# Slim relay socket with LED

**Who needs it and why**
- Panel builders fit rows of plug-in changeover relays between controllers and loads. They need a rail-mounted socket with screw terminals that takes one slim relay and shows when its coil is on.

**Volume**
- 500,000 a year.

**Size and mass**
- Sockets stand side by side at 6.2 mm pitch, with nothing projecting past the side faces.
- Length along the rail's cross direction: up to 110 mm. Depth, rail foot included: up to 90 mm.
- Mass: up to 30 g.

**What it must fit**
- Rail: IEC 60715 TH35, 35 mm wide, lips 1 mm thick. Goes on by hand, comes off with a screwdriver. End stops close the row.
- Relay: body 28 x 5 x 15 mm. Five flat pins 0.5 mm thick and 3.5 mm long, with gaps of 5.04, 5.04, 11.34 and 3.78 mm: three load pins, then two coil pins.
- Wires: 0.2 to 2.5 mm², one per terminal, entering from the ends. The IEC 60999-1 gauge, 2.4 mm round, must enter.
- Screwdriver: 3 x 0.5 mm blade, preset to 0.5 N m, used from the front.
- Jumper combs: 6.2 mm pitch, teeth 4 x 0.8 mm, on terminals 11, 14, A1 and A2.
- Marker tag 6 mm wide, readable from the front.

**Electrical**
- Load: 250 V, 6 A changeover, also through a comb.
- Input: 12 or 24 V, AC or DC, either polarity.
- At least 6 mm between coil and load circuits, through air and over surfaces.
- Green LED, seen from the front.

**Use**
- The relay must stay in under vibration and come free of its contacts by thumb, with no more than 25 N, while neighbours are in place.
- Indoor panels, -40 to 70 °C, IP20.

# The design

**What the brief fixes**

The 6.2 mm pitch rules everything. Two case skins of 0.65 mm leave 4.9 mm inside, which is one clamp wide. Everything therefore lies in one layer and spreads over length and depth. The working loads are:

- **Clamp:** 0.5 N m on an M2.5 screw gives about 0.5 / (0.2 × 0.0025) = 1,000 N.
- **Current:** 6 A from wire to relay pin.
- **Lever:** 25 N from the thumb.

**1. Terminals climb in steps, three at one end and two at the other**

- On one level, wires to the inner terminals would have to cross the outer ones. Each terminal needs its own free end face, so they are stepped 19.4 mm in depth and 9.4 mm in length.
- All five at one end would put the top step at 13.4 + 4 × 19.4 = 91 mm. With the 6.2 mm foot that is 97 mm, over the 90 mm limit.
- With 12, 11 and 14 at one end and A2 and A1 at the other, the relay sits between them and the two circuits stay apart.

**2. A ribbed tray with a welded side cover**

- A box open at one end would need a core 4.9 mm thick and tens of millimetres long, which bends under the melt. A split at mid-width would run a seam through every screw well and wire entry.
- The housing is a tray open on one side, with 0.8 mm walls and ribs. A 0.65 mm cover closes it. Both are PA6 V0.
- Solid, the body would weigh about 4,300 mm² × 6.2 mm × 1.15 g/cm³ = 31 g before any metal, so it has to be cored.
- The cover is welded on ridges that follow the outer walls, the ribs between circuits and the clamp pockets. Snaps would leave those seams open between live parts.

**3. A rising cage clamps the wire**

- A screw pressing directly on the wire would cut fine strands, and its head would travel the full opening. Here the screw turns in place and draws a steel cage forward 0.45 mm a turn. The cage's floor squeezes the wire against the bar, and the screw's tip bears on the bar's other face. The 1,000 N closes through metal.
- The cage opens 2.8 mm and the entry is 2.5 x 2.6 mm, so the 2.4 mm gauge passes.
- The cage is DC01 strip, 0.8 mm thick. Two folded flaps give 1.6 mm of tapped metal where one would give 0.8 mm.
- Over-loosened, the screw runs out of the thread after about 0.8 mm and turns freely. A ring staked in the well to 3.1 mm keeps the 3.5 mm head and still passes the 3 mm blade.

**4. Bars and receptacles carry the 6 A**

- The bars are tinned brass C260, 0.8 mm thick. At a bar's 2.5 mm wide end the density is 6 / 2.0 = 3 A/mm².
- The receptacles are tinned phosphor bronze, 0.35 mm thick, for spring. Their two jaws together have 2 × 2.5 × 0.35 = 1.75 mm², or 3.4 A/mm².
- Four bars end in a fork with a 0.65 mm gap, which a comb's 0.8 mm tooth spreads. The comb slots lean 20°, so the comb comes in over the front of the step below.

**5. The rail catch is moulded with the housing**

- A separate steel slide would add a piece to every socket. A catch on a single leaf would tilt as it bends.
- The catch bar hangs on two leaves, 18.8 and 14.8 mm long, which run into pockets of the body. At 1.8 mm travel the thicker leaf strains about 3 × 2.0 × 1.8 / 18.8² = 3%, and the pockets stop it soon after.
- The recess is 35.3 mm for the 35 mm rail. The catch's slot narrows from 1.25 to 0.85 mm, so the 1 mm lip wedges in it.
- A rigid shoulder beside the catch takes the rail's edge, so the spring does not have to locate the socket across the rail.

**6. A lever holds and lifts the relay**

- Neighbouring relays stand 1.2 mm apart, too close for fingers. One lever does three jobs: its lip reaches 1 mm into the bay, over the relay's edge, its toe lifts the relay from below, and its head carries the tag.
- A 12° swing raises the toe 2.4 mm above the bay's floor. The jaws grip 1.5 mm up from the pins' tips, so the pins come free.
- The toe starts 0.7 mm under the floor, so the lip is already swinging clear when the relay starts to move.
- The lever is PA6-GF30 V0, because the ejector arm is slim.

**7. A small board feeds the coil**

- The board's small components are not drawn. A bridge rectifier accepts AC and either polarity. A fusible resistor limits inrush, with a suppressor and a smoothing capacitor beside it.
- The LED and its 7.5 kΩ resistor lie across the coil. At 12 V DC the LED gets (12 − 1.4 − 2) / 7,500 = 1.1 mA.

**Making 500,000 a year**

- **Housing:** injection moulded, open side up, with slides for wells and entries and 0.5° draft.
- **Cover and lever:** injection moulded, with no undercuts.
- **Bars, receptacles and cages:** progressive dies. Each bar keeps to one thickness, and the load bars have a relief at the bend. Cages are tapped, case-hardened, zinc plated and baked.
- **Screws:** cold-headed 23MnB4, slotted, thread-rolled, hardened and zinc plated.
- **Board:** 0.8 mm FR4, made in panels.
- **Bought:** the 3 mm green LED and the board's components.

**Order of assembly**

1. Push receptacles onto the three load bars and solder the laps. Slip on the cages.
2. Solder two receptacles, the input bars and the LED to the board. Slip on the cages.
3. Lay these groups sideways into the housing.
4. Set the lever on its pivot.
5. Run in the screws and heat-stake the wells.
6. Set the cover on three pegs and weld it.
7. Test continuity, insulation and LED.

**Check against the brief**

- **Pitch 6.2 mm:** met at nominal size; the lever is 6.0 mm wide over its pivot pin. The case fills the whole pitch, so moulding tolerance must lie on the minus side.
- **Length and depth:** met, 96 mm of 110 and 78.7 mm of 90.
- **Mass:** met, 23 g of the 30 g allowed; the board's small components have the remaining 7 g.
- **Rail:** met on size. Grip after long bending at 70 °C is to be tested. The forces to push it on by hand and free it with a screwdriver aren't shown yet and must be worked out from the leaves' stiffness.
- **Relay:** met, with a bay of 28.4 x 5.2 mm that draft narrows to 28.3 mm.
- **Wires:** met for the 2.4 mm gauge. A wire that slips past the cage's guard under a closed clamp is not clamped and can come out live. A guard 2 mm wide and 2.1 mm long behind an entry 2.9 mm wide would leave slits of up to 0.55 mm, and the finest wire, 0.2 mm², is 0.5 mm thick. The guard is therefore 2.2 mm wide and 2.3 mm long, and the entry 2.6 mm wide. That leaves 0.35 mm below the guard and at most 0.3 mm beside it, with the cage pushed over by its 0.1 mm of play. At the corner between them the thickest round that passes is 2 × (0.3 + 0.35 − √(2 × 0.3 × 0.35)) = 0.38 mm. The finest wire stops at the guard, and the clamp must be opened before wiring.
- **0.5 N m:** to be tested. With the clamp fully open only about 0.7 mm of thread is engaged; on a solid 2.5 mm² wire it is about 1.4 mm of metal.
- **Combs:** fit met, with slots 4.55 x 1.2 mm for teeth 4 x 0.8 mm. The fork's tines run at about 4.4 A/mm² with 6 A through a comb, so heating is to be tested.
- **Tag:** fit not shown. The channel is 6.2 mm wide between its floor's corners, but their 0.5 mm radii and the leaning walls leave 6 mm only from about 0.3 to 0.8 mm above the floor. The tag's edge must be matched to that before release, or the channel widened.
- **6 A at 70 °C:** temperature rise to be tested.
- **−40 °C:** not shown; the rail catch and the lever's detent are to be tried at that cold.
- **6 mm between coil and load:** met, 7.3 mm in a straight line from the nearest load metal to the board's edge. Between load poles the way shrinks to an estimated 4 mm where the ejector arm passes over lowered ribs.
- **12 and 24 V, AC or DC:** to be tested. On 12 V AC the coil current sags between peaks, and the capacitor delays release by an estimated 17 to 55 ms.
- **LED:** it stands 3.3 mm proud of its tower. Brightness at 1.1 mA is to be tested.
- **Release within 25 N:** to be tested; estimated 14 to 22 N, depending on jaw force. Nothing holds the relay once it is lifted.
- **Relay kept in under vibration:** to be tested.
- **IP20:** met; openings over live metal are under 5 mm across, and the test finger is 12 mm.
- **Repair:** the welded cover stays on, so a faulty board means a new socket.

design.py (build123d, millimetres) builds the pieces and their assembly, and ends with product, the parts list, where each made piece names the folder of its shop programs. Its other words: bodies: what moves as one, the first standing still; joins: how the copies of a body hold; joints: a tree, each at 0 in the pose drawn; holds_by: the pair that keeps a setting, or hand, or load; stops: copies that meet at the end of a range; couples: gears, screws, belts and cables; followers: pushed along until they touch; order: each copy with the way it comes from, and how far; show: about six seconds of the product at work; stands: false if it is held, hung or bolted down; mounted: what a wall, door or bench holds; set: formed after fitting; limbs: a latch, tab or flap that bends as part of its piece; yearly: how many are made in a year; spec: the ratings, loads, sizes and flows of such a product; tools: tool points with their payload.

FILE: design.py
from math import cos, radians, sin

from build123d import *

# Pieces lie on their side: X from the rail's face to the front, Y from the load end to the coil end, Z from the housing's floor to the cover.

# Case
WIDTH, LENGTH, DEPTH = 6.2, 96, 78.7
SKIN, WALL, DRAFT, SEAM, PLAY, ROOM = 0.65, 0.8, 0.5, 0.05, 0.1, 0.2
MID, RIM = WIDTH / 2, WIDTH - SKIN
RIDGE_W, RIDGE_H = 0.4, 0.35  # 60 degree energy directors, drawn as moulded: they melt away as the cover is welded down to RIM

# Foot for rail IEC 60715 TH35
FOOT, RAIL_Y, RAIL_RECESS, RAIL_SLOT, HOOK_REACH, CATCH_REACH = 6.2, 30.6, 35.3, 1.1, 2, 1.8
CATCH_Y = RAIL_Y + RAIL_RECESS
CATCH_SLOT = (1.25, 0.85)  # at the catch's tip and root: the rail's lip wedges on this slope and keeps the spring bent by 0.4
BACK, SEAT_Y, SEAT_BLOCK = 3.9, 64, 1.3
SPRING_W, SPRING_END, SPRING_BAR, LEAF_Y, LEAF_T, LEAF_SLOPE = 4.4, 95.6, 1.4, (66.4, 91.5), (1.3, 0.6), 0.13
SPRING_X, SPRING_Z = SPRING_BAR - FOOT, MID + SPRING_W / 2
LEAF_ROOT, LEAF_ROOT_T, LEAF_GAP, LEAF_R = (14, 10), (2, 0.6), 0.8, 0.5  # the leaves run on into pockets of the body
LEAF_STOP = [(0, 1.9), (BACK, 1.1)]  # where each leaf is stopped, and after what travel
LEAVES = list(zip(LEAF_Y, LEAF_T, LEAF_ROOT, LEAF_ROOT_T))
SHOULDER = [(0, SEAT_Y - 1), (0, CATCH_Y), (-1, CATCH_Y), (-1.5, CATCH_Y + 0.5), (-1.5, 68.5), (0, 70), (BACK + WALL, 72), (BACK + WALL, SEAT_Y - 1)]
SHOULDER_W, CATCH_Z, CATCH_END = 1.4, 2.2, (BACK + 1, 69)  # the rigid shoulder for the rail's edge lies beside the catch

# Terminals: front face, end face, way inward. Their details are measured from that corner.
STEP_X, STEP_Y, LOW_STEP, COIL_END = 19.4, 9.4, 13.4, 101.1
T12, T11, T14 = LOAD = [(LOW_STEP + i * STEP_X, i * STEP_Y, 1) for i in range(3)]
A2, A1 = COIL = [(LOW_STEP + i * STEP_X, COIL_END - i * STEP_Y, -1) for i in (1, 2)]
TERMINALS = LOAD + COIL
CAP, CAP_LENGTH, LIP, LIP_LENGTH, STEP_DEPTH, STEP_FACE = 3, 9.8, 0.5, 6.5, 15.4, 7.7
SCREW_Y, WELL_D, HEAD_SUNK, THROAT_X, THROAT_D = 5.4, 4, 1.9, (-0.65, -1), 3.1
BORE_D, SHANK_HOLE, ROOF = 3.7, 2.7, 4.4  # the well runs on behind the cap, and the cover is welded onto its roof
ENTRY_X, ENTRY, FUNNEL = -11.5, (2.5, 2.6), 0.3  # passes the IEC 60999-1 gauge for 2.5 mm2
JUMPER_AT, JUMPER_SLANT, JUMPER_W = (-20.75, 9), 20, 3.5
BLADE_SLOT, BLADE_Z = 1.2, 1  # for a comb's tooth 4 x 0.8

# Clamp
THREAD, PITCH, HEAD_D, HEAD_H, SLOT_W, SLOT_DEPTH = 2.5, 0.45, 3.5, 1.6, 0.7, 0.8
NECK_D, NECK, DOG_D, DOG, EDGE = 2.2, 0.7, 1.9, 1.2, 0.1
CAGE_T, CAGE_R, CAGE_W, CAGE_L, FLAP_GAP, CAGE_PLAY, STROKE = 0.8, 0.4, 4.7, 4.2, 0.3, 0.15, 2.8
FLAP_ENDS, LUG_W, LUG_PLAY, WINDOW_ANGLE = (1.5, 2.1), 2, 0.1, 20  # the lug's window runs so many degrees into the bend
GUARD_W, GUARD_L, SERRATION, SERRATION_PITCH = 2.2, 2.3, (0.7, 0.4, 0.2), 1.7  # the closed guard leaves no slit for a wire 0.5 thick
FLAPS = 2 * CAGE_T + FLAP_GAP

# Bay for a slim relay 28 x 5 x 15 with flat pins 0.5 thick at 5.04, 5.04, 11.34 and 3.78
BAY_X, BAY_Y, BAY_W, TOWER_X, GUIDE = 51.5, (34.9, 63.3), 5.2, 67.5, 0.7  # the guides are no thinner than the mould fills
BAY_Z = (MID - BAY_W / 2, MID + BAY_W / 2)
PIN_PITCH, PIN_Z, PIN_SLOT = 5.04, 1.9, (1.6, 0.7)
PINS = [36.85 + y for y in (0, PIN_PITCH, 2 * PIN_PITCH, 2 * PIN_PITCH + 11.34, 2 * PIN_PITCH + 11.34 + 3.78)]
LED_TOWER_Y, LED_Y, LED_D, LED_H, LED_FLANGE_D, LED_FLANGE, LED_PITCH, LEAD = 72.8, 68.15, 3, 5.2, 3.8, 1, 2.54, 0.5
LED_X, LED_HOLE = TOWER_X - WALL - LED_FLANGE - PLAY, LED_D + 0.3

# Lever
LEVER_TOWER_Y, PIVOT, PIVOT_D, SWING = 27.2, (56.5, 30.8), 2.1, 12
TOWER_R = TOWER_X - PIVOT[0]
TOE_Y, TOE_Z, TOE_PLAY, FLOOR_GROOVE = (44.3, 46.9), 3.2, 0.15, 0.2
LEVER_W, ARM_Z, KNEE = WIDTH - 0.3, (4.5, RIM - PLAY), 7.45  # beyond its knee the arm is thin, to pass over the ribs between the poles
FINGER_X, FINGER_Y, FINGER_T, FINGER_GAP, NOSE, NOSE_R = (44.9, 44.3), (28, 35.3), (0.7, 1.5), 1.55, 0.85, 0.4
BUMP = [(46.7, 27), (45.9, 27), (45.9, 28.05), (45.05, 28.75), (44.95, 29.95), (45.9, 30.3), (46.7, 30.3)]  # about 5 N on the head opens the lever
LEVER_HEAD = [(66.8, 25.8), (72.2, 25.8), (72.2, 26.5), (71, 27.4), (69.2, 27.2), (69.2, 33.4), (70.7, 33.2), (72, 33.9),
              (72, 35.6), (72.5, 35.8), (72.5, 36.5), (71, 36.5), (71, 35.1), (66.8, 35.1)]
LIP_X, LIP_Y = BAY_X + 15.15, BAY_Y[0] + 1  # the lip lies 0.15 over the seated relay
LEVER_LIP, LEVER_LIP_W = [(LIP_X, 34.6), (LIP_X, LIP_Y), (67.5, 36.1), (68, 36.1), (68.8, 34.6)], 4.4
STEM_Y = (30, BAY_Y[0] - WALL - SEAM)  # the faces that meet the tower's walls, open and shut
LEVER_STEM = [(68.4, 27.2), (67.2, 27.2), (66.7, 29.6), (66.4, STEM_Y[0]), (62, STEM_Y[0]), (57, 29.6), (53.5, 29.6), (52, 28.9), (48, 28.9), (47.2, 30.6),
              (47.2, 31.6), (50.5, 32.2), (56, 32.9), (64.5, STEM_Y[1]), (68.4, STEM_Y[1])]
LEVER_STOP_X = PIVOT[0] + ((PIVOT[1] - LEVER_TOWER_Y - WALL) * cos(radians(SWING)) - (PIVOT[1] - STEM_Y[0])) / sin(radians(SWING))
ARM_X, ELBOW, ANKLE, ELBOW_R = FINGER_X[1] + FINGER_GAP, (50.1, 32.4), (47.7, 43.2), 2
ARM_BACK = FINGER_X[1] - FINGER_T[1]
LEVER_ARM = [(54, 29.8), (47.4, 29.8), (ARM_X, 32.6), (ARM_X, FINGER_Y[1]), *zip(FINGER_X[::-1], FINGER_Y[::-1]), (FINGER_X[0] - FINGER_T[0], FINGER_Y[0]),
             (ARM_BACK, FINGER_Y[1]), (ARM_BACK, 38), (44.6, 44.4), (49.9, 45.7), (50.1, 44.5), (49.2, 44.2), ANKLE, ELBOW, (54, ELBOW[1])]
TOE_R, TOE_SUNK, LEVER_PARTING = 0.8, 0.7, 5
TOE_AT = (BAY_X - TOE_SUNK - TOE_R, 45.2)

# Receptacles, bars and board
CLIP_T, CLIP_R, CLIP_W, CLIP_TAIL, CLIP_BOX = 0.35, 0.7, 2.5, 3.6, 3.4
JAW_L, JAW_ANGLE, FLARE_L, FLARE_ANGLE, JAW_R = 3.5, 10, 0.4, 42, 1.05
CLIPS = [*PINS[:3], PINS[3] - 0.4, PINS[4]]  # the two for the coil stand further apart than their pins
BAR_T, BAR_R, BAR_W, BAR_HOLE, BAR_HOLE_D, DOWEL_D, CORNER = 0.8, 0.7, 3.5, (-13.9, 12.4), 1.8, 1.5, 0.3
BAR_Z = PIN_Z - CLIP_R
BAR_TOP = BAR_Z + BAR_T
TONGUE_X, TONGUE_W, BEND_Y = ENTRY_X + STROKE / 2, 2.6, (10.4, 13.4)
BEND_X, BEND_Z = TONGUE_X - BAR_R, BAR_TOP + BAR_R
CAGE_Y = (SCREW_Y - CAGE_L / 2, SCREW_Y + CAGE_L / 2)
CAGE_H = STROKE + BAR_T + SEAM
SHANK = -TONGUE_X - BAR_T - HEAD_SUNK - HEAD_H
BAR_END = T14[0] + BEND_X
FORK_GAP, FORK_L, TAIL_Y, TAIL_W, TAIL_Z = 0.65, 8.9, 16, 0.8, 0.9
BOARD_T, BOARD_X, BOARD_Y, TAIL_HOLE, LEAD_HOLE, LEAD_X = 0.8, (17, 58), 55.5, 1.4, 0.9, 56
TAIL_PADS = [(x + TONGUE_X + BAR_T / 2, y - TAIL_Y) for x, y, _ in (A1, A2)]
LED_PADS = [(LEAD_X, LED_Y + side * LED_PITCH / 2) for side in (-1, 1)]


def at(terminal, points):
    x, y, way = terminal
    return [(x + a, y + way * b) for a, b in points]


def slanted(along, across):
    """A point measured from the middle of a jumper slot's floor, along the way the comb goes in."""
    s, c = sin(radians(JUMPER_SLANT)), cos(radians(JUMPER_SLANT))
    return JUMPER_AT[0] - along * s + across * c, JUMPER_AT[1] + along * c + across * s


def run_to_pin(terminal, pin, outer, inner):
    """The end of a load bar: along its groove, into the receptacle up to the jaws' root, and back."""
    x, y = BAR_END - terminal[0], pin - terminal[1] + CLIP_W / 2
    return [(outer, y), (x + CLIP_BOX, y), (x + CLIP_BOX, y - CLIP_W), (x, y - CLIP_W), (x, y - BAR_W), (inner, y - BAR_W)]


# Side view
JUMPER_SLOT = [slanted(-3.6, -2.3), slanted(0, -JUMPER_W / 2), slanted(0, JUMPER_W / 2), slanted(-2, JUMPER_W / 2), slanted(-3.4, 2.4)]
STEP = [(-STEP_DEPTH, LIP), (0, LIP), (0, STEP_FACE)]
LOAD_END = [*at(T12, STEP), *at(T11, JUMPER_SLOT + STEP), *at(T14, JUMPER_SLOT + STEP[:2]), (T14[0], LEVER_TOWER_Y)]
BAY = [(PIVOT[0], LEVER_TOWER_Y), (PIVOT[0], BAY_Y[0]), (BAY_X, BAY_Y[0]), (BAY_X, BAY_Y[1]), (TOWER_X, BAY_Y[1]), (TOWER_X, LED_TOWER_Y)]
COIL_STEPS = [*at(A2, JUMPER_SLOT + STEP), *at(A1, JUMPER_SLOT + STEP[:2]), (A1[0], LED_TOWER_Y)][::-1]
HORN, HORN_R = [(12.4, 91.4), (12.4, 97.5), (BACK, 92.5)], 2  # the screwdriver that frees the catch levers on it
RAIL_SIDE = [(BACK, SEAT_Y), (0, SEAT_Y), (0, RAIL_Y), (-RAIL_SLOT, RAIL_Y), (-RAIL_SLOT, RAIL_Y + HOOK_REACH - 0.6),
             (-RAIL_SLOT - 0.3, RAIL_Y + HOOK_REACH), (-3.8, RAIL_Y + HOOK_REACH), (-FOOT, RAIL_Y), (-FOOT, 13)]

# Windows in the cover. Posts of the housing close them from inside, and three carry pegs that set the cover before it is welded.
WINDOW_W, WINDOW_X, WINDOW_Y, CAGE_WINDOW, PEG_H = 0.8, 2.6, 2.8, (-14.55, 6.7), 0.55
LEVER_WINDOW, LEAF_WINDOW, PEGS = (65.3, 32.25), (6.4, 90), [(55.2, 28.9), (3.1, 60.4), (48.7, 54.2)]
WINDOWS_X = [*(at(t, [(-4.8, 2.2)])[0] for t in TERMINALS), (65.3, 72), (65.3, 64.2), LEVER_WINDOW, PEGS[0]]
WINDOWS_Y = [*(at(t, [CAGE_WINDOW])[0] for t in TERMINALS[1:]), *(at(t, [(-24.4, 4.8)])[0] for t in (T11, T14, A1)),
             (10.1, 92.6), (-3.1, 29.4), (-3.5, 10.4), LEAF_WINDOW, *PEGS[1:]]
POSTS = [w for w in WINDOWS_X + WINDOWS_Y if w not in (LEVER_WINDOW, LEAF_WINDOW)]

# Inside the housing
CAGE_STOP = TONGUE_X - STROKE - CAGE_T
POCKET_Y = (CAGE_Y[0] - CAGE_PLAY, CAGE_Y[1] + CAGE_PLAY)
GUARD_Y = POCKET_Y[0] - CAGE_R - CAGE_T
GUARD_ROOM = [(TONGUE_X - STROKE - GUARD_L - CAGE_PLAY, GUARD_Y), (CAGE_STOP, CAGE_Y[0])]
CAGE_POCKET = [[(-15.5, 1), (TONGUE_X + ROOM, GUARD_Y)], [(TONGUE_X + ROOM, 1), (-CAP, POCKET_Y[0])], [(-ROOF, 1), (-CAP, POCKET_Y[1])],
               [(-16.6, 4.8), (CAGE_STOP, 6.1)], [(-15.4, 6), (CAGE_STOP, 8.55)], [(CAGE_STOP, POCKET_Y[1]), (TONGUE_X - PLAY, 8.55)],
               [(TONGUE_X + BAR_T + PLAY, POCKET_Y[1]), (0, POCKET_Y[1] + WALL)]]
CAP_CORING = [(-8.6, 1.25), (-WALL, 2.35)]
POST_TIES = [[(9.6, 94), (10.6, 95.5)], [(10, 87), (12, 91.7)], [(4, 92), (7.5, 94)], [(2.6, 61), (3.6, 63)], [(-3.6, 29.8), (-1.5, 32)],
             [(-5.6, 8.9), (-3.5, 11.9)], [(53.8, 27.5), (56.6, 29)]]
LED_STOP = [(LED_X - 0.3 - WALL, LED_Y - 0.8), (LED_X - 0.3, LED_Y + 0.8)]
RIB_Y = [y + 2 for y in PINS[:3]]  # over these ribs it is 4 or more from pole to pole
RIB_OFF = ROOM + WALL / 2
RUN_X, RIB_X = WALL + ROOM, (WALL / 2, BAY_X - WALL / 2)
RIBS = [[(29.6, 26.8), (T11[0] + BEND_X + RIB_OFF, 26.8), (T11[0] + BEND_X + RIB_OFF, RIB_Y[0]), (RIB_X[1], RIB_Y[0])],
        [(10.2, 17.4), (RUN_X + BAR_W + RIB_OFF, 17.4), (RUN_X + BAR_W + RIB_OFF, 33), (17, RIB_Y[1]), (RIB_X[1], RIB_Y[1])],
        *([(x, y) for x in RIB_X] for y in (RIB_Y[2], BOARD_Y - RIB_OFF)), [(RIB_X[0], 19), (RIB_X[0], RAIL_Y)],
        [(BOARD_X[0] - RIB_OFF, BOARD_Y - RIB_OFF), (BOARD_X[0] - RIB_OFF, 71.5), (BACK, 71.5)]]
POCKET_WELD = [(-9.4, 1), (-9.4, 2.9), (-3.9, 2.9), (-3.9, 8.05), (-9, 8.05)]  # seals the seam and the window at a cap from the clamp
WINDOW_WELD = [(CAGE_WINDOW[0] + i * 0.62, CAGE_WINDOW[1] + j * 1.62) for i, j in ((-1, -1), (1, -1), (1, 1), (-1, 1), (-1, -1))]
BOARD_STUDS = [(18.3, 58.3), (18.3, 75.4), (36, 56.6), (51, 70.3)]
STUDS = [*(at(t, [(-21, 18.2)])[0] for t in TERMINALS[1:]), *((37, y - 0.5) for y in PINS[:3]), (RUN_X + BAR_W / 2, 25), *BOARD_STUDS]
STUD_D, SEAT_D = 1.2, 2.6

# Outlines of the bars, from their terminals' corners
TINE = [(8, 1.6), (1, 1.4), (1, 0.7), (1.6, FORK_GAP / 2), (2.1, FORK_GAP / 2), (2.7, 0.6), (FORK_L, 0.6)]
JUMPER_FORK = [(-18.3, BEND_Y[0]), *(slanted(s, n) for s, n in [(8, 2.6), *TINE, *((s, -n) for s, n in TINE[:0:-1]), (FORK_L + 1.4, -1.65)])]
TONGUE = [(BEND_Y[0] - BAR_T, BEND_Z), (CAGE_Y[1] + 0.7, MID - TONGUE_W / 2), (CAGE_Y[0], MID - TONGUE_W / 2), (CAGE_Y[0], MID + TONGUE_W / 2),
          (CAGE_Y[1] + 0.3, MID + TONGUE_W / 2), (CAGE_Y[1] + 1.2, RIM - ROOM)]
LOAD_FLANGE = [*TONGUE, (BEND_Y[0], RIM - ROOM), (BEND_Y[1], BEND_Z + BAR_T), (BEND_Y[1], BEND_Z)]
INPUT_FLANGE = [*TONGUE, (TAIL_Y + TAIL_W / 2, RIM - ROOM), (TAIL_Y + TAIL_W / 2, TAIL_Z), (TAIL_Y - TAIL_W / 2, TAIL_Z), (TAIL_Y - TAIL_W / 2, BEND_Z)]
RELIEF = [(BEND_X, BEND_Y[1] + 1), (BEND_X - BAR_T, BEND_Y[1] + 1), (BEND_X - BAR_T, BEND_Y[1]), (BEND_X, BEND_Y[1])]
PLATE_14 = [*JUMPER_FORK, *run_to_pin(T14, PINS[0], -24, 0)[:4], *RELIEF]
PLATE_11 = [*JUMPER_FORK, (-24, 20), (BEND_X - BAR_W, 20), (BEND_X - BAR_W, 31.5), *run_to_pin(T11, PINS[1], BEND_X - 1, BEND_X), *RELIEF]
PLATE_12 = [(-16, BEND_Y[0]), (-16, 14.2), (RUN_X - LOW_STEP, 17), (RUN_X - LOW_STEP, 35.5), *run_to_pin(T12, PINS[2], 1, 2.6),
            (RUN_X + BAR_W - LOW_STEP, 33.8), (RUN_X + BAR_W - LOW_STEP, 16.2), *RELIEF]
PLATE_INPUT = [*JUMPER_FORK, (-23, 19.2), (-18.8, 19.2), (-17.1, 14.4), (BEND_X - 1, 14.4), (BEND_X, BEND_Y[1])]
BOARD = [(BOARD_X[0], BOARD_Y), (BAR_END, BOARD_Y), (BAR_END, 63.5), (48.9, 63.5), (49.9, 64.5), (BOARD_X[1], 64.5), (BOARD_X[1], 71.8), (44.5, 71.8), (44.5, 68.4),
         (41.4, 68.4), (40.5, 67.5), (35.5, 67.5), (33.7, 62.7), (25.8, 62.7), (25.8, 77.8), (22, 77.8), (21.1, 76.9), (BOARD_X[0], 76.9)]


def area(a, b, grow=0.0, mode=Mode.ADD):
    """A rectangle between two corners."""
    with Locations(((a[0] + b[0]) / 2, (a[1] + b[1]) / 2)):
        Rectangle(abs(b[0] - a[0]) + 2 * grow, abs(b[1] - a[1]) + 2 * grow, mode=mode)


def outline(points, mode=Mode.ADD):
    turn = sum(a[0] * b[1] - a[1] * b[0] for a, b in zip(points, points[1:] + points[:1]))
    Polygon(*(points if turn > 0 else points[::-1]), align=None, mode=mode)


def drafted(sketch, start, end):
    """The sketch, true to size at height start and narrowing toward end."""
    plane = Plane((0, 0, start), z_dir=(0, 0, end - start))
    prisms = []
    for face in sketch.faces():
        with BuildPart() as prism:
            extrude(Pos(Z=start) * face, abs(end - start), dir=plane.z_dir)
            draft([f for f in prism.faces() if abs(f.normal_at().Z) < 0.5], plane, DRAFT)
        prisms.append(prism.part)
    return prisms


def body_outline():
    with BuildSketch() as side:
        outline(LOAD_END + BAY + COIL_STEPS + HORN + RAIL_SIDE)
        fillet(side.vertices().sort_by(Axis.Y)[-1], HORN_R)
    return side.sketch


def side_view():
    with BuildSketch() as side:
        add(body_outline())
        fillet(side.vertices().sort_by_distance((TOWER_X, LED_TOWER_Y))[0], 0.4)
        with BuildSketch():  # lever tower
            with Locations(PIVOT):
                Circle(TOWER_R)
            area((PIVOT[0], LEVER_TOWER_Y), (TOWER_X + 1, BAY_Y[0]), mode=Mode.INTERSECT)
    return side.sketch


def caps(grow=0.0):
    """Where the housing has the full width: round the screw wells and under the rail."""
    with BuildSketch() as blocks:
        for t, length in zip(TERMINALS, (CAP_LENGTH, CAP_LENGTH, LEVER_TOWER_Y - T14[1], CAP_LENGTH, A1[1] - LED_TOWER_Y)):
            area(*at(t, [(-CAP, 0), (0, length)]), grow)
            area(*at(t, [(-LIP_LENGTH, 0), (0, LIP)]), grow)
        area((0, SEAT_Y - SEAT_BLOCK), (BACK, SEAT_Y), grow)
    return blocks.sketch


def windows(places, grow=0.0):
    with BuildSketch() as holes:
        for place in places:
            with Locations(place):
                Rectangle(*(size + 2 * grow for size in ((WINDOW_X, WINDOW_W) if place in WINDOWS_X else (WINDOW_W, WINDOW_Y))))
    return holes.sketch


def relay_guides():
    with BuildSketch() as guides:
        area((BAY_X, BAY_Y[0] - WALL / 2), (TOWER_X, BAY_Y[0] + GUIDE))
        with Locations(PIVOT):
            Circle(TOWER_R, mode=Mode.INTERSECT)
        area((BAY_X, BAY_Y[1] - GUIDE), (TOWER_X, BAY_Y[1] + WALL / 2))
    return guides.sketch


def on_leaf(y, points):
    """Points by their X and their height over the sloping lower face of the leaf that leaves the spring's bar at y."""
    return [(x, y + h - LEAF_SLOPE * (x - SPRING_X)) for x, h in points]


def leaf_pockets():
    with BuildSketch() as pockets:
        for (y, t, root, root_t), (x, travel) in zip(LEAVES, LEAF_STOP):
            stop = t + (root_t - t) * (x - SPRING_X) / (root - SPRING_X) + travel
            outline(on_leaf(y, [(x, -LEAF_GAP), (root, -LEAF_GAP), (root, root_t + LEAF_GAP), (x, stop)]))
    return pockets.sketch


def rail_spring():
    """A bar that shifts 2 along Y on two leaves, with the ramped catch at one end and a hook for a screwdriver at the other."""
    with BuildSketch() as frame:
        outline([(-FOOT, SPRING_END), (-FOOT, 66.8), (-2.2, CATCH_Y - CATCH_REACH), (-CATCH_SLOT[0], CATCH_Y - CATCH_REACH), (-CATCH_SLOT[1], CATCH_Y),
                 (SPRING_X, 66.8), (SPRING_X, 93.7), (-4.2, 94.2), (-3, 93.8), (-1.4, 94.7), (-1.4, SPRING_END)])
        fillet(frame.vertices().sort_by_distance((-FOOT, SPRING_END))[0], 0.8)
        for y, t, root, root_t in LEAVES:
            low, high = -LEAF_R - ROOM, root_t + LEAF_R + ROOM
            leaf = on_leaf(y, [(root, root_t), (SPRING_X, t), (SPRING_X, 0), (root, 0), (root, low), (root + ROOM, low), (root + ROOM, high), (root, high)])
            outline(leaf)
            fillet([v for v in frame.vertices() if any((Vector(v) - Vector(p)).length < SEAM for p in leaf[:4])], LEAF_R)
    return frame.sketch


def weld_ridges():
    """Along the middle of the walls and ribs, round the clamps and round the windows next to live cages."""
    lines = [*RIBS, *(at(t, POCKET_WELD) for t in TERMINALS), *(at(t, WINDOW_WELD) for t in (T11, T14)),
             *([(PIVOT[0], y), (65, y)] for y in (LEVER_TOWER_Y + WALL / 2, BAY_Y[0] - WALL / 2))]
    paths = [*offset(body_outline(), -WALL / 2).edges(), *(edge for line in lines for edge in Polyline(line).edges())]
    ridges = []
    for path in paths:
        with BuildPart() as ridge:
            with BuildSketch(Plane(path @ 0, (0, 0, 1), path % 0)):
                outline([(0, -RIDGE_W / 2), (RIDGE_H, 0), (0, RIDGE_W / 2)])
            sweep(path=path)
        ridges.append(Pos(Z=RIM) * ridge.part)
    return ridges


def funnel(plane, size, depth):
    """A rectangular passage with a chamfered mouth."""
    with BuildPart() as passage:
        for z, grow in ((0, FUNNEL), (FUNNEL, SEAM), (depth, 0)):
            with BuildSketch(plane.offset(z)):
                Rectangle(size[0] + 2 * grow, size[1] + 2 * grow)
        loft(ruled=True)
    return passage.part


def wire_entry(terminal):
    return funnel(Plane((*at(terminal, [(ENTRY_X, LIP)])[0], MID), (1, 0, 0), (0, terminal[2], 0)), ENTRY, CAGE_POCKET[0][1][1] - LIP + PLAY)


def pin_entry(y):
    return funnel(Plane((BAY_X + SEAM, y, PIN_Z), (0, 1, 0), (-1, 0, 0)), PIN_SLOT, WALL + ROOM)


def floor_groove():
    """It runs along the bay's floor to the toe's opening."""
    with BuildPart() as groove:
        with BuildSketch(Plane.XZ.offset(-TOE_Y[0])):
            outline([(BAY_X, TOE_Z), (BAY_X - FLOOR_GROOVE, TOE_Z + FLOOR_GROOVE / 2), (BAY_X, TOE_Z + FLOOR_GROOVE)])
        extrude(amount=TOE_Y[0] - BAY_Y[0] - FUNNEL)
    return groove.part


def screw_well(terminal, staked=False):
    """A shoulder under the head takes the screwdriver's push. Once the screw is in, a hot punch sinks the mouth into a ring that keeps it."""
    seat = -HEAD_SUNK - HEAD_H - SEAM
    mouth = [(0, THROAT_X[0], WELL_D), (*THROAT_X, THROAT_D), (THROAT_X[1], seat, BORE_D)] if staked else [(0, seat, BORE_D)]
    with BuildPart() as well:
        with BuildSketch():
            for start, end, size in [*mouth, (seat, -ROOF - PLAY, SHANK_HOLE)]:
                area((start, 0), (end, size / 2))
        revolve(axis=Axis.X)
    return Pos(*at(terminal, [(0, SCREW_Y)])[0], MID) * well.part


def lips():
    with BuildSketch() as ledges:
        for t in TERMINALS:
            outline(at(t, [(-LIP_LENGTH, 0), (-0.8, 0), (0, LIP), (-LIP_LENGTH, LIP)]))
    return ledges.sketch


def housing_solid():
    with BuildSketch() as outside:
        add([side_view(), lips(), relay_guides()])
        add(leaf_pockets(), mode=Mode.SUBTRACT)
        outline([(64, LED_TOWER_Y), (64.9, LED_TOWER_Y + 0.4), (65.7, LED_TOWER_Y + 0.4), (66.8, LED_TOWER_Y)])  # grip ridge
    with BuildSketch() as coring:
        for t in TERMINALS:
            area(*at(t, CAP_CORING))
    with BuildPart() as solid:
        add(drafted(outside.sketch, RIM, 0))
        add(drafted(coring.sketch, 0, RIM - WALL), mode=Mode.SUBTRACT)
    return solid.part


def make_housing(staked=True):
    pocket_walls, ridges = offset(leaf_pockets(), WALL, kind=Kind.INTERSECTION), weld_ridges()
    with BuildSketch() as shoulder:
        outline(SHOULDER)
    with BuildSketch() as spring_stop:
        add(shoulder.sketch)
        area((0, CATCH_Y), (BACK + WALL, LENGTH), mode=Mode.INTERSECT)
        add(leaf_pockets(), mode=Mode.SUBTRACT)
    with BuildSketch() as bay:
        area((BAY_X, BAY_Y[0]), (TOWER_X + 1, BAY_Y[1]))
    with BuildSketch() as rooms:
        offset(body_outline(), -WALL)
        area((BAY_X - 2 * WALL, LEVER_TOWER_Y + WALL), (TOWER_X + 1, BAY_Y[0] - WALL))
        area((LEVER_STOP_X, LEVER_TOWER_Y - 1), (TOWER_X + 1, PIVOT[1]))  # the end of this wall stops the open lever
        add([caps(), windows(POSTS, PLAY), pocket_walls], mode=Mode.SUBTRACT)
        for t in TERMINALS:
            area(*at(t, GUARD_ROOM))
        for corners in [*POST_TIES, LED_STOP, *(at(t, wall) for t in TERMINALS for wall in CAGE_POCKET)]:
            area(*corners, mode=Mode.SUBTRACT)
        for a, b in [(Vector(a), Vector(b)) for rib in RIBS for a, b in zip(rib, rib[1:])]:
            with Locations(Plane((a + b) / 2, b - a, (0, 0, 1)).location):
                Rectangle((b - a).length + WALL * (a.X == b.X or a.Y == b.Y), WALL, mode=Mode.SUBTRACT)
        with BuildSketch(mode=Mode.SUBTRACT) as bump:
            outline(BUMP)
            fillet(bump.vertices().sort_by(Axis.X)[:2], 0.25)
    with BuildSketch() as blade_slots:
        for t in TERMINALS[1:]:
            outline(at(t, [slanted(s, n * BLADE_SLOT / 2) for s, n in ((-1, -1), (1, -1), (1, 1), (-1, 1))]))
    with BuildPart() as housing:
        add(drafted(rail_spring(), SPRING_Z, SPRING_Z - SPRING_W))
        with BuildSketch():  # the catch is narrowed to pass the shoulder
            area((-FOOT, SEAT_Y - 1), CATCH_END)
        extrude(amount=CATCH_Z, mode=Mode.SUBTRACT)
        add([housing_solid(), *drafted(shoulder.sketch, SHOULDER_W, 0), *drafted(spring_stop.sketch, SHOULDER_W, SPRING_Z)])
        add(drafted(bay.sketch, RIM, BAY_Z[0]), mode=Mode.SUBTRACT)
        add(drafted(rooms.sketch, RIM, SKIN), mode=Mode.SUBTRACT)
        add(drafted(blade_slots.sketch, RIM, BLADE_Z), mode=Mode.SUBTRACT)
        with BuildSketch(Plane.XY.offset(ARM_Z[0] - TOE_PLAY)):  # way for the ejector arm
            area((ARM_BACK - 0.3, PINS[0]), (BAY_X - WALL, PINS[2]))
        extrude(amount=WIDTH, mode=Mode.SUBTRACT)
        with BuildSketch(Plane.XY.offset(TOE_Z)):  # opening for its toe
            area((BAY_X - WALL - SEAM, TOE_Y[0]), (BAY_X + SEAM, TOE_Y[1]))
        extrude(amount=WIDTH, mode=Mode.SUBTRACT)
        lands = extrude(housing.faces().filter_by(Plane.XY).group_by(Axis.Z)[-1], SKIN, mode=Mode.PRIVATE)
        add((Part() + ridges) & lands)
        with BuildSketch(Plane.XY.offset(RIM)):
            add(caps())
            add(side_view(), mode=Mode.INTERSECT)
            add(lips())
        extrude(amount=SKIN)
        extrude(Pos(Z=RIM) * windows(PEGS, -SEAM), PEG_H, taper=5)
        with BuildSketch(Plane.XY.offset(SKIN)):  # seats of the bars and the board
            with Locations(STUDS):
                Circle(STUD_D / 2)
            with Locations([at(t, [BAR_HOLE])[0] for t in TERMINALS]) as dowels:
                Circle(SEAT_D / 2)
        extrude(amount=BAR_Z - SKIN)
        with BuildSketch(Plane.XY.offset(BAR_Z)):
            with Locations(dowels.locations):
                Circle(DOWEL_D / 2)
        extrude(amount=BAR_T + 0.4, taper=3)
        with BuildSketch(Plane.XY.offset(SKIN)):  # ledge under the receptacles
            area((BAR_END + 1, PINS[0] - CLIP_W / 2), (BAR_END + 1 + WALL, PINS[-1] + CLIP_W / 2))
        extrude(amount=BAR_Z - CLIP_T - SKIN)
        with BuildSketch(Plane.YZ.offset(TOWER_X)):  # notch for the LED
            with Locations((LED_Y, WIDTH)):
                SlotCenterToCenter(WIDTH, LED_HOLE, rotation=90)
        extrude(amount=-WALL - PLAY, mode=Mode.SUBTRACT)
        with Locations(PIVOT):
            Hole(PIVOT_D / 2)
        add([*(screw_well(t, staked) for t in TERMINALS), *map(wire_entry, TERMINALS), *map(pin_entry, PINS), floor_groove()], mode=Mode.SUBTRACT)
    return housing.part


def make_cover():
    with BuildSketch() as studs:  # they end just clear of bars and board, and keep them on their seats
        with Locations(STUDS):
            Circle(STUD_D / 2)
    with BuildPart() as cover:
        with BuildSketch(Plane.XY.offset(RIM)):
            add([side_view(), relay_guides()])
            add([caps(PLAY), windows(WINDOWS_X + WINDOWS_Y)], mode=Mode.SUBTRACT)
            with Locations(PIVOT):
                Circle(PIVOT_D / 2, mode=Mode.SUBTRACT)
        extrude(amount=SKIN)
        with BuildSketch(Plane.XY.offset(RIM)):
            area((BAY_X, BAY_Y[0]), (TOWER_X, BAY_Y[1]))
        extrude(amount=BAY_Z[1] - RIM, mode=Mode.SUBTRACT)
        add(drafted(studs.sketch, RIM, BAR_TOP + PLAY))
        with BuildSketch(Plane.YZ.offset(TOWER_X)):  # tongue that closes the LED's notch
            area((LED_Y - LED_D / 2, MID + 1), (LED_Y + LED_D / 2, RIM))
            with Locations((LED_Y, MID)):
                Circle(LED_HOLE / 2, mode=Mode.SUBTRACT)
        extrude(amount=-WALL)
    return cover.part


def make_lever():
    with BuildSketch() as head:  # channel for a marker tag, and the thumb lip
        outline(LEVER_HEAD)
        fillet(head.vertices().group_by(Axis.Y)[-1] + head.vertices().group_by(Axis.X)[1], 0.5)
        with Locations(PIVOT):
            Circle(TOWER_R + 2 * PLAY, mode=Mode.SUBTRACT)
    with BuildSketch() as lip:
        outline(LEVER_LIP)
        with Locations(PIVOT):
            Circle(TOWER_R + 2 * PLAY, mode=Mode.SUBTRACT)
    with BuildSketch() as stem:
        outline(LEVER_STEM)
    with BuildSketch() as arm:  # ejector with its toe, and the detent finger
        outline(LEVER_ARM)
        fillet(arm.vertices().sort_by_distance(ELBOW)[0], ELBOW_R)
        fillet(arm.vertices().sort_by_distance(ANKLE)[0], TOE_R)
        fillet(arm.vertices().sort_by_distance((ARM_X, FINGER_Y[1]))[:2], FINGER_GAP / 2 - SEAM)
        with Locations(TOE_AT):
            Circle(TOE_R)
        with Locations((FINGER_X[0] + (NOSE - FINGER_T[0]) / 2, FINGER_Y[0])):
            SlotOverall(NOSE + FINGER_T[0], 2 * NOSE_R)
    with BuildSketch() as knee_and_toe:
        add(arm.sketch)
        with Locations(PIVOT):
            Rectangle(LENGTH, 2 * KNEE, SWING, mode=Mode.INTERSECT)
        with Locations(TOE_AT):
            Circle(TOE_R)
    with BuildPart() as lever:
        with Locations((*PIVOT, MID)):
            Cylinder(PIVOT_D / 2 - PLAY, LEVER_W + PLAY)
        chamfer(lever.edges().filter_by(GeomType.CIRCLE), EDGE)
        for sketch, width in ((head, LEVER_W), (lip, LEVER_LIP_W), (stem, RIM - SKIN - 2 * PLAY)):
            add(drafted(sketch.sketch, LEVER_PARTING, MID - width / 2) + drafted(sketch.sketch, LEVER_PARTING, MID + width / 2))
        for sketch, z in ((arm, ARM_Z[0]), (knee_and_toe, TOE_Z + TOE_PLAY)):
            extrude(Pos(Z=z) * sketch.sketch, ARM_Z[1] - z)
    return lever.part


def make_screw():
    """Turned past open it rises 0.85, runs out of the cage's thread and turns freely on its plain point."""
    with BuildPart() as screw:
        with BuildSketch(Plane.XZ):
            outline([(0, -SHANK), (DOG_D / 2, -SHANK), (DOG_D / 2, DOG - EDGE - SHANK), (THREAD / 2, DOG + EDGE - SHANK), (THREAD / 2, -NECK), (NECK_D / 2, -NECK),
                     (NECK_D / 2, 0), (HEAD_D / 2, 0), (HEAD_D / 2, HEAD_H - EDGE), (HEAD_D / 2 - EDGE, HEAD_H), (0, HEAD_H)])
        revolve()
        with Locations((0, 0, HEAD_H)):
            Box(HEAD_D, SLOT_W, 2 * SLOT_DEPTH, mode=Mode.SUBTRACT)
    return screw.part


def make_cage():
    """A strip folded into a box. The inner flap's lug locks in a window of the other wall, and both flaps are tapped in one pass.
    Z is the screw's axis; the wire comes from -Y."""
    half, outer_r = CAGE_W / 2, CAGE_R + CAGE_T
    bend = Vector(half - outer_r, CAGE_H + FLAPS - outer_r)
    sill = bend + Vector(2 * outer_r, 0).rotate(Axis.Z, WINDOW_ANGLE)
    with BuildPart() as cage:
        for side, top, end in ((1, CAGE_H + FLAPS, -FLAP_ENDS[1]), (-1, CAGE_H + CAGE_T, FLAP_ENDS[0])):
            with BuildSketch(Plane.XZ):
                with Locations((0, (top - CAGE_T) / 2)):
                    RectangleRounded(CAGE_W, top + CAGE_T, outer_r)
                    RectangleRounded(CAGE_W - 2 * CAGE_T, top - CAGE_T, CAGE_R, mode=Mode.SUBTRACT)
                area((0, -CAGE_T), (-side * half, top), mode=Mode.SUBTRACT)
                area((0, top - CAGE_T), (end, top))
            extrude(amount=CAGE_L / 2, both=True)
            if side > 0:
                with BuildSketch(Plane.XZ):  # window
                    outline([(bend.X, CAGE_H - LUG_PLAY), (sill.X, CAGE_H - LUG_PLAY), (sill.X, sill.Y), (bend.X, bend.Y)])
                extrude(amount=(LUG_W + LUG_PLAY) / 2, both=True, mode=Mode.SUBTRACT)
        with BuildSketch(Plane.XZ):  # lug
            area((0, CAGE_H), (half, CAGE_H + CAGE_T))
        extrude(amount=LUG_W / 2, both=True)
        with BuildSketch(Plane.YZ) as guard:  # covers the entry behind the raised floor
            edge = -CAGE_L / 2
            area((edge, 0), (edge - CAGE_R - CAGE_T, -GUARD_L))
            area((edge + 1, 0), (edge, -CAGE_T))
            area((edge, -CAGE_T), (edge - CAGE_R, -GUARD_L), mode=Mode.SUBTRACT)
            fillet(guard.vertices().sort_by_distance((edge - CAGE_R - CAGE_T, 0))[0], CAGE_R + CAGE_T)
            fillet(guard.vertices().sort_by_distance((edge - CAGE_R, -CAGE_T))[0], CAGE_R)
        extrude(amount=GUARD_W / 2, both=True)
        with GridLocations(0, SERRATION_PITCH, 1, 2):
            Box(*SERRATION, align=(Align.CENTER, Align.CENTER, Align.MAX), mode=Mode.SUBTRACT)
        with Locations((0, 0, CAGE_H + FLAPS)):
            Hole(THREAD / 2, FLAPS + CAGE_R)
    return cage.part


def blanked(points, sharp):
    """A stamped outline, rounded except where it runs into a bend."""
    with BuildSketch() as blank:
        outline(points)
        fillet([v for v in blank.vertices() if all((Vector(v) - Vector(p)).length > PLAY for p in sharp)], CORNER)
    return blank.sketch


def bar_plate(points):
    return blanked([(BEND_X, BEND_Y[0]), *points], [(BEND_X, y) for y in BEND_Y])


def bar_flange(points):
    return blanked(points, [(BEND_Y[1], BEND_Z)])


def bar(plate, flange):
    """A flat bar with an upright flange, whose tongue lies in the cage under the screw's tip. A jumper's tooth spreads its fork by 0.15."""
    with BuildPart() as strip:
        extrude(Pos(Z=BAR_Z) * bar_plate(plate), BAR_T)
        with BuildSketch(Plane.YZ.offset(BEND_X)):
            area((BEND_Y[0], BAR_Z), (BEND_Y[1], BAR_TOP))
        revolve(axis=Axis((BEND_X, 0, BEND_Z), (0, -1, 0)), revolution_arc=90)
        extrude(Plane.YZ.offset(TONGUE_X) * bar_flange(flange), BAR_T)
        with Locations(BAR_HOLE):
            Hole(BAR_HOLE_D / 2)
    return strip.part


def make_bar_12():
    return bar(PLATE_12, LOAD_FLANGE)


def make_bar_11():
    return bar(PLATE_11, LOAD_FLANGE)


def make_bar_14():
    return bar(PLATE_14, LOAD_FLANGE)


def make_input_bar():
    return mirror(bar(PLATE_INPUT, INPUT_FLANGE), Plane.XZ)


def make_receptacle():
    """Two jaws on a folded back, 0.1 apart: each presses with about 3 N on a pin 0.5 thick that comes from +X. The lower one laps on a bar or the board."""
    middle = CLIP_R + CLIP_T / 2
    with BuildLine() as path:
        root = Line((0, -middle), (CLIP_BOX + 2 * CLIP_T, -middle))
        knee = JernArc(root @ 1, root % 1, JAW_R + CLIP_T / 2, JAW_ANGLE)
        jaw = PolarLine(knee @ 1, JAW_L, JAW_ANGLE)
        crown = JernArc(jaw @ 1, jaw % 1, JAW_R + CLIP_T / 2, -FLARE_ANGLE)
        PolarLine(crown @ 1, FLARE_L, JAW_ANGLE - FLARE_ANGLE)
    with BuildPart() as clip:
        with BuildSketch(Plane.YZ) as section:
            with Locations((0, -middle)):
                Rectangle(CLIP_W, CLIP_T)
        sweep(path=Plane.XZ * path.wire())
        mirror(about=Plane.XY)
        extrude(section.sketch, -CLIP_TAIL)
        with BuildSketch(Plane.XZ.offset(CLIP_W / 2)):
            area((0, CLIP_R), (CLIP_BOX, CLIP_R + CLIP_T))
        revolve(axis=Axis((0, -CLIP_W / 2, 0), (1, 0, 0)), revolution_arc=180)
    return clip.part


def board_outline():
    with BuildSketch() as card:
        outline(BOARD)
        fillet(card.vertices(), 0.6)
    return card.sketch


def make_board():
    with BuildPart() as board:
        extrude(board_outline(), BOARD_T)
        with Locations(TAIL_PADS):
            Hole(TAIL_HOLE / 2)
        with Locations(LED_PADS):
            Hole(LEAD_HOLE / 2)
    return board.part


def make_led():
    """A 3 mm lamp along X, its leads bent down into the board."""
    reach = LEAD_X - LED_X
    with BuildPart() as led:
        with BuildSketch() as lens:
            area((0, 0), (LED_H, LED_D / 2))
            fillet(lens.vertices().sort_by_distance((LED_H, LED_D / 2))[0], LED_D / 2 - SEAM)
            area((0, 0), (LED_FLANGE, LED_FLANGE_D / 2))
        revolve(axis=Axis.X)
        with BuildSketch(Plane.XZ.offset(LED_PITCH / 2), Plane.XZ.offset(-LED_PITCH / 2)):
            area((0, 0), (reach, 0), LEAD / 2)
            area((reach, 0), (reach, TAIL_Z - MID + LEAD / 2), LEAD / 2)
        extrude(amount=LEAD / 2, both=True)
    return led.part


UPRIGHT = Plane((WIDTH, 0, 0), (0, -1, 0), (-1, 0, 0)).location
FRONT, SIDE = [0, -1, 0], [-1, 0, 0]
OPENING = 1.4


def spot(x, y, z=MID):
    return list((UPRIGHT * Pos(x, y, z)).position)


def on_screw_axis(terminal, depth):
    return UPRIGHT * Plane((*at(terminal, [(depth, SCREW_Y)])[0], MID), (0, 0, -terminal[2]), (1, 0, 0)).location

if __name__ == "__main__":
    screw, cage, receptacle, input_bar = make_screw(), make_cage(), make_receptacle(), make_input_bar()
    assembly = Compound(children=[
        UPRIGHT * make_housing(),  # Housing-1
        UPRIGHT * make_cover(),  # Cover-1
        UPRIGHT * make_lever(),  # Lever-1
        UPRIGHT * Pos(T12[:2]) * make_bar_12(),  # Load bar NC-1
        UPRIGHT * Pos(T11[:2]) * make_bar_11(),  # Load bar COM-1
        UPRIGHT * Pos(T14[:2]) * make_bar_14(),  # Load bar NO-1
        *[UPRIGHT * Pos(x, y) * input_bar for x, y, _ in COIL],  # Input bar
        *[UPRIGHT * Pos(BAR_END + PLAY, y, PIN_Z) * receptacle for y in CLIPS],  # Receptacle
        *[on_screw_axis(t, TONGUE_X - OPENING) * cage for t in TERMINALS],  # Cage
        *[on_screw_axis(t, -HEAD_SUNK - HEAD_H) * Rot(Z=90) * screw for t in TERMINALS],  # Terminal screw
        UPRIGHT * Pos(Z=BAR_Z) * make_board(),  # Board-1
        UPRIGHT * Pos(LED_X, LED_Y, MID) * make_led(),  # LED-1
    ])

BARS = ["Load bar NC-1", "Load bar COM-1", "Load bar NO-1", "Input bar-1", "Input bar-2"]
CLAMPS = [(name, t, f"Terminal screw-{i}", f"Cage-{i}", strip) for i, (name, t, strip) in enumerate(zip(("12", "11", "14", "A2", "A1"), TERMINALS, BARS), 1)]
POLES = [(f"pole {name}", strip, cage, f"Receptacle-{3 - i}") for i, (name, _, _, cage, strip) in enumerate(CLAMPS[:3])]
FINGER_ROOT = FINGER_Y[1] - WALL / 2
TRAVEL = [OPENING - STROKE, OPENING]
TURNS = [360 * travel / PITCH for travel in TRAVEL]
PLASTIC = {"material": "PA6 V0", "finish": "#303134 plastic"}
BRASS = {"material": "brass C260", "finish": "tin"}

product = {
    "name": "Slim DIN rail relay socket with LED",
    "yearly": 500000,
    "pieces": {
        "Housing": {"folder": "housing", **PLASTIC, "set": True},  # its wells are staked over the screws
        "Cover": {"folder": "cover", **PLASTIC},
        "Lever": {"folder": "lever", **PLASTIC, "material": "PA6-GF30 V0"},  # glass-filled for the slim ejector arm
        "Load bar NC": {"folder": "bar_12", **BRASS},
        "Load bar COM": {"folder": "bar_11", **BRASS},
        "Load bar NO": {"folder": "bar_14", **BRASS},
        "Input bar": {"folder": "input_bar", **BRASS},
        "Receptacle": {"folder": "receptacle", "material": "phosphor bronze", "finish": "tin"},
        "Cage": {"folder": "cage", "material": "steel DC01", "finish": "zinc steel",
                 "threads": [{"male": False, "d": THREAD, "pitch": PITCH, "from": [0, 0, CAGE_H], "to": [0, 0, CAGE_H + FLAPS]}]},
        "Terminal screw": {"folder": "screw", "material": "bolt steel 23MnB4", "finish": "zinc steel",
                           "threads": [{"male": True, "d": THREAD, "pitch": PITCH, "from": [0, 0, DOG - SHANK], "to": [0, 0, -NECK]}]},
        "Board": {"folder": "board", "material": "FR4", "finish": "green"},
        "LED": {"bought": "LED 3 mm green 20 mA, formed leads", "finish": "#2fb543 plastic", "material": "epoxy", "grams": 0.15},
    },
    "bodies": {"frame": ["Housing-1"], "lever": ["Lever-1"],
               **{f"screw {name}": [screw] for name, _, screw, _, _ in CLAMPS}, **{f"cage {name}": [cage] for name, _, _, cage, _ in CLAMPS}},
    "joins": [["Cover-1", "Housing-1", "weld"],  # ultrasonic, on the housing's ridges, while the mouldings are dry
              *[[clip, strip, "solder"] for _, strip, _, clip in POLES],  # the tinned faces are sweated together along the whole lap
              *[[part, "Board-1", "solder"] for part in ("Receptacle-4", "Receptacle-5", "Input bar-1", "Input bar-2", "LED-1")]],
    "joints": [{"name": "eject", "type": "hinge", "on": "frame", "moves": "lever", "at": spot(*PIVOT), "axis": [1, 0, 0], "range": [0, SWING], "holds_by": ["Lever-1", "Housing-1"]},
               *[{"name": f"tighten {name}", "type": "hinge", "on": "frame", "moves": f"screw {name}", "at": list(on_screw_axis(t, -HEAD_SUNK).position),
                  "axis": [0, 1, 0], "range": TURNS} for name, t, *_ in CLAMPS],
               *[{"name": f"clamp {name}", "type": "slide", "on": "frame", "moves": f"cage {name}", "at": list(on_screw_axis(t, TONGUE_X).position),
                  "axis": FRONT, "range": TRAVEL} for name, t, *_ in CLAMPS]],
    "couples": [{"follows": f"clamp {name}", "drive": f"tighten {name}", "ratio": PITCH / 360, "between": [cage, screw]} for name, _, screw, cage, _ in CLAMPS],
    "stops": [*[{"joint": "eject", "at": angle, "between": ["Lever-1", "Housing-1"]} for angle in (0, SWING)],
              *[{"joint": f"clamp {name}", "at": travel, "between": [cage, other]} for name, _, _, cage, strip in CLAMPS for travel, other in zip(TRAVEL, ("Housing-1", strip))]],
    "limbs": [{"name": "detent", "of": "Lever-1", "box": [[ARM_BACK - 1, FINGER_Y[0] - 1, 0], [ARM_X - SEAM / 2, FINGER_ROOT, WIDTH]],
               "at": spot(ARM_BACK + FINGER_T[1] / 2, FINGER_ROOT, LEVER_PARTING), "axis": [1, 0, 0], "range": [0, 5]}],
    "followers": [{"joint": "detent", "between": ["Lever-1", "Housing-1"], "toward": -1}],
    "order": [*[{"group": pole, "steps": [{"put": [strip]}, {"put": [clip], "from": [0, -1, 0], "travel": 12}, {"put": [cage], "from": [0, 0, -1], "travel": 10}]}
                for pole, strip, cage, clip in POLES],
              {"group": "coil circuit", "steps": [{"put": ["Board-1"]}, {"put": ["Receptacle-4", "Receptacle-5"], "from": FRONT, "travel": 25},
                                                  {"put": ["Input bar-1", "Input bar-2", "LED-1"], "from": SIDE, "travel": 10},
                                                  {"put": ["Cage-4", "Cage-5"], "from": [0, 0, 1], "travel": 20}]},
              {"put": ["Housing-1"]},
              *[{"put": [f"@{group}"], "from": SIDE, "travel": 15} for group in ("pole 12", "pole 11", "pole 14", "coil circuit")],
              {"put": ["Lever-1"], "from": SIDE, "travel": 15},
              {"put": [screw for _, _, screw, _, _ in CLAMPS], "from": FRONT, "travel": 15},  # screwed in until their tips meet the bars; the wells are then staked
              {"put": ["Cover-1"], "from": SIDE, "travel": 15}],
    "show": [*[{"move": {f"tighten {name}": turns for name, *_ in CLAMPS}, "seconds": 2} for turns in TURNS], {"light": True, "seconds": 1.5},
             {"move": {"eject": SWING}, "seconds": 1}, {"move": {"eject": 0}, "seconds": 1}],
    "stands": False,
    "mounted": ["Housing-1"],  # clipped on the rail, between the panel's end stops
    "spec": {"size": [WIDTH, DEPTH, LENGTH], "grams": 23, "ip": 20, "celsius": [-40, 70], "ambient": 55,
             "volts": 250, "amps": 6, "hz": 50, "ka": 1, "watts_lost": 0.3,  # load side, behind the panel's 6 A fuse; the coil side takes 12 or 24 V AC/DC
             "mates": [["Housing-1", "DIN foot"], ["Housing-1", "slim relay bay 28 x 5"]],
             "swap": {"pull": FRONT, "grip": "Lever-1", "release": "eject", "live": False, "tools": False},  # the relay; the socket itself comes off with a screwdriver
             "work": [{"drive": "tighten 11", "by": "hand", "out": "clamp 11", "travel": STROKE}],
             "loads": [{"joint": "eject", "newtons": 20}, {"joint": "tighten 11", "newton_metres": 0.5}]},
}
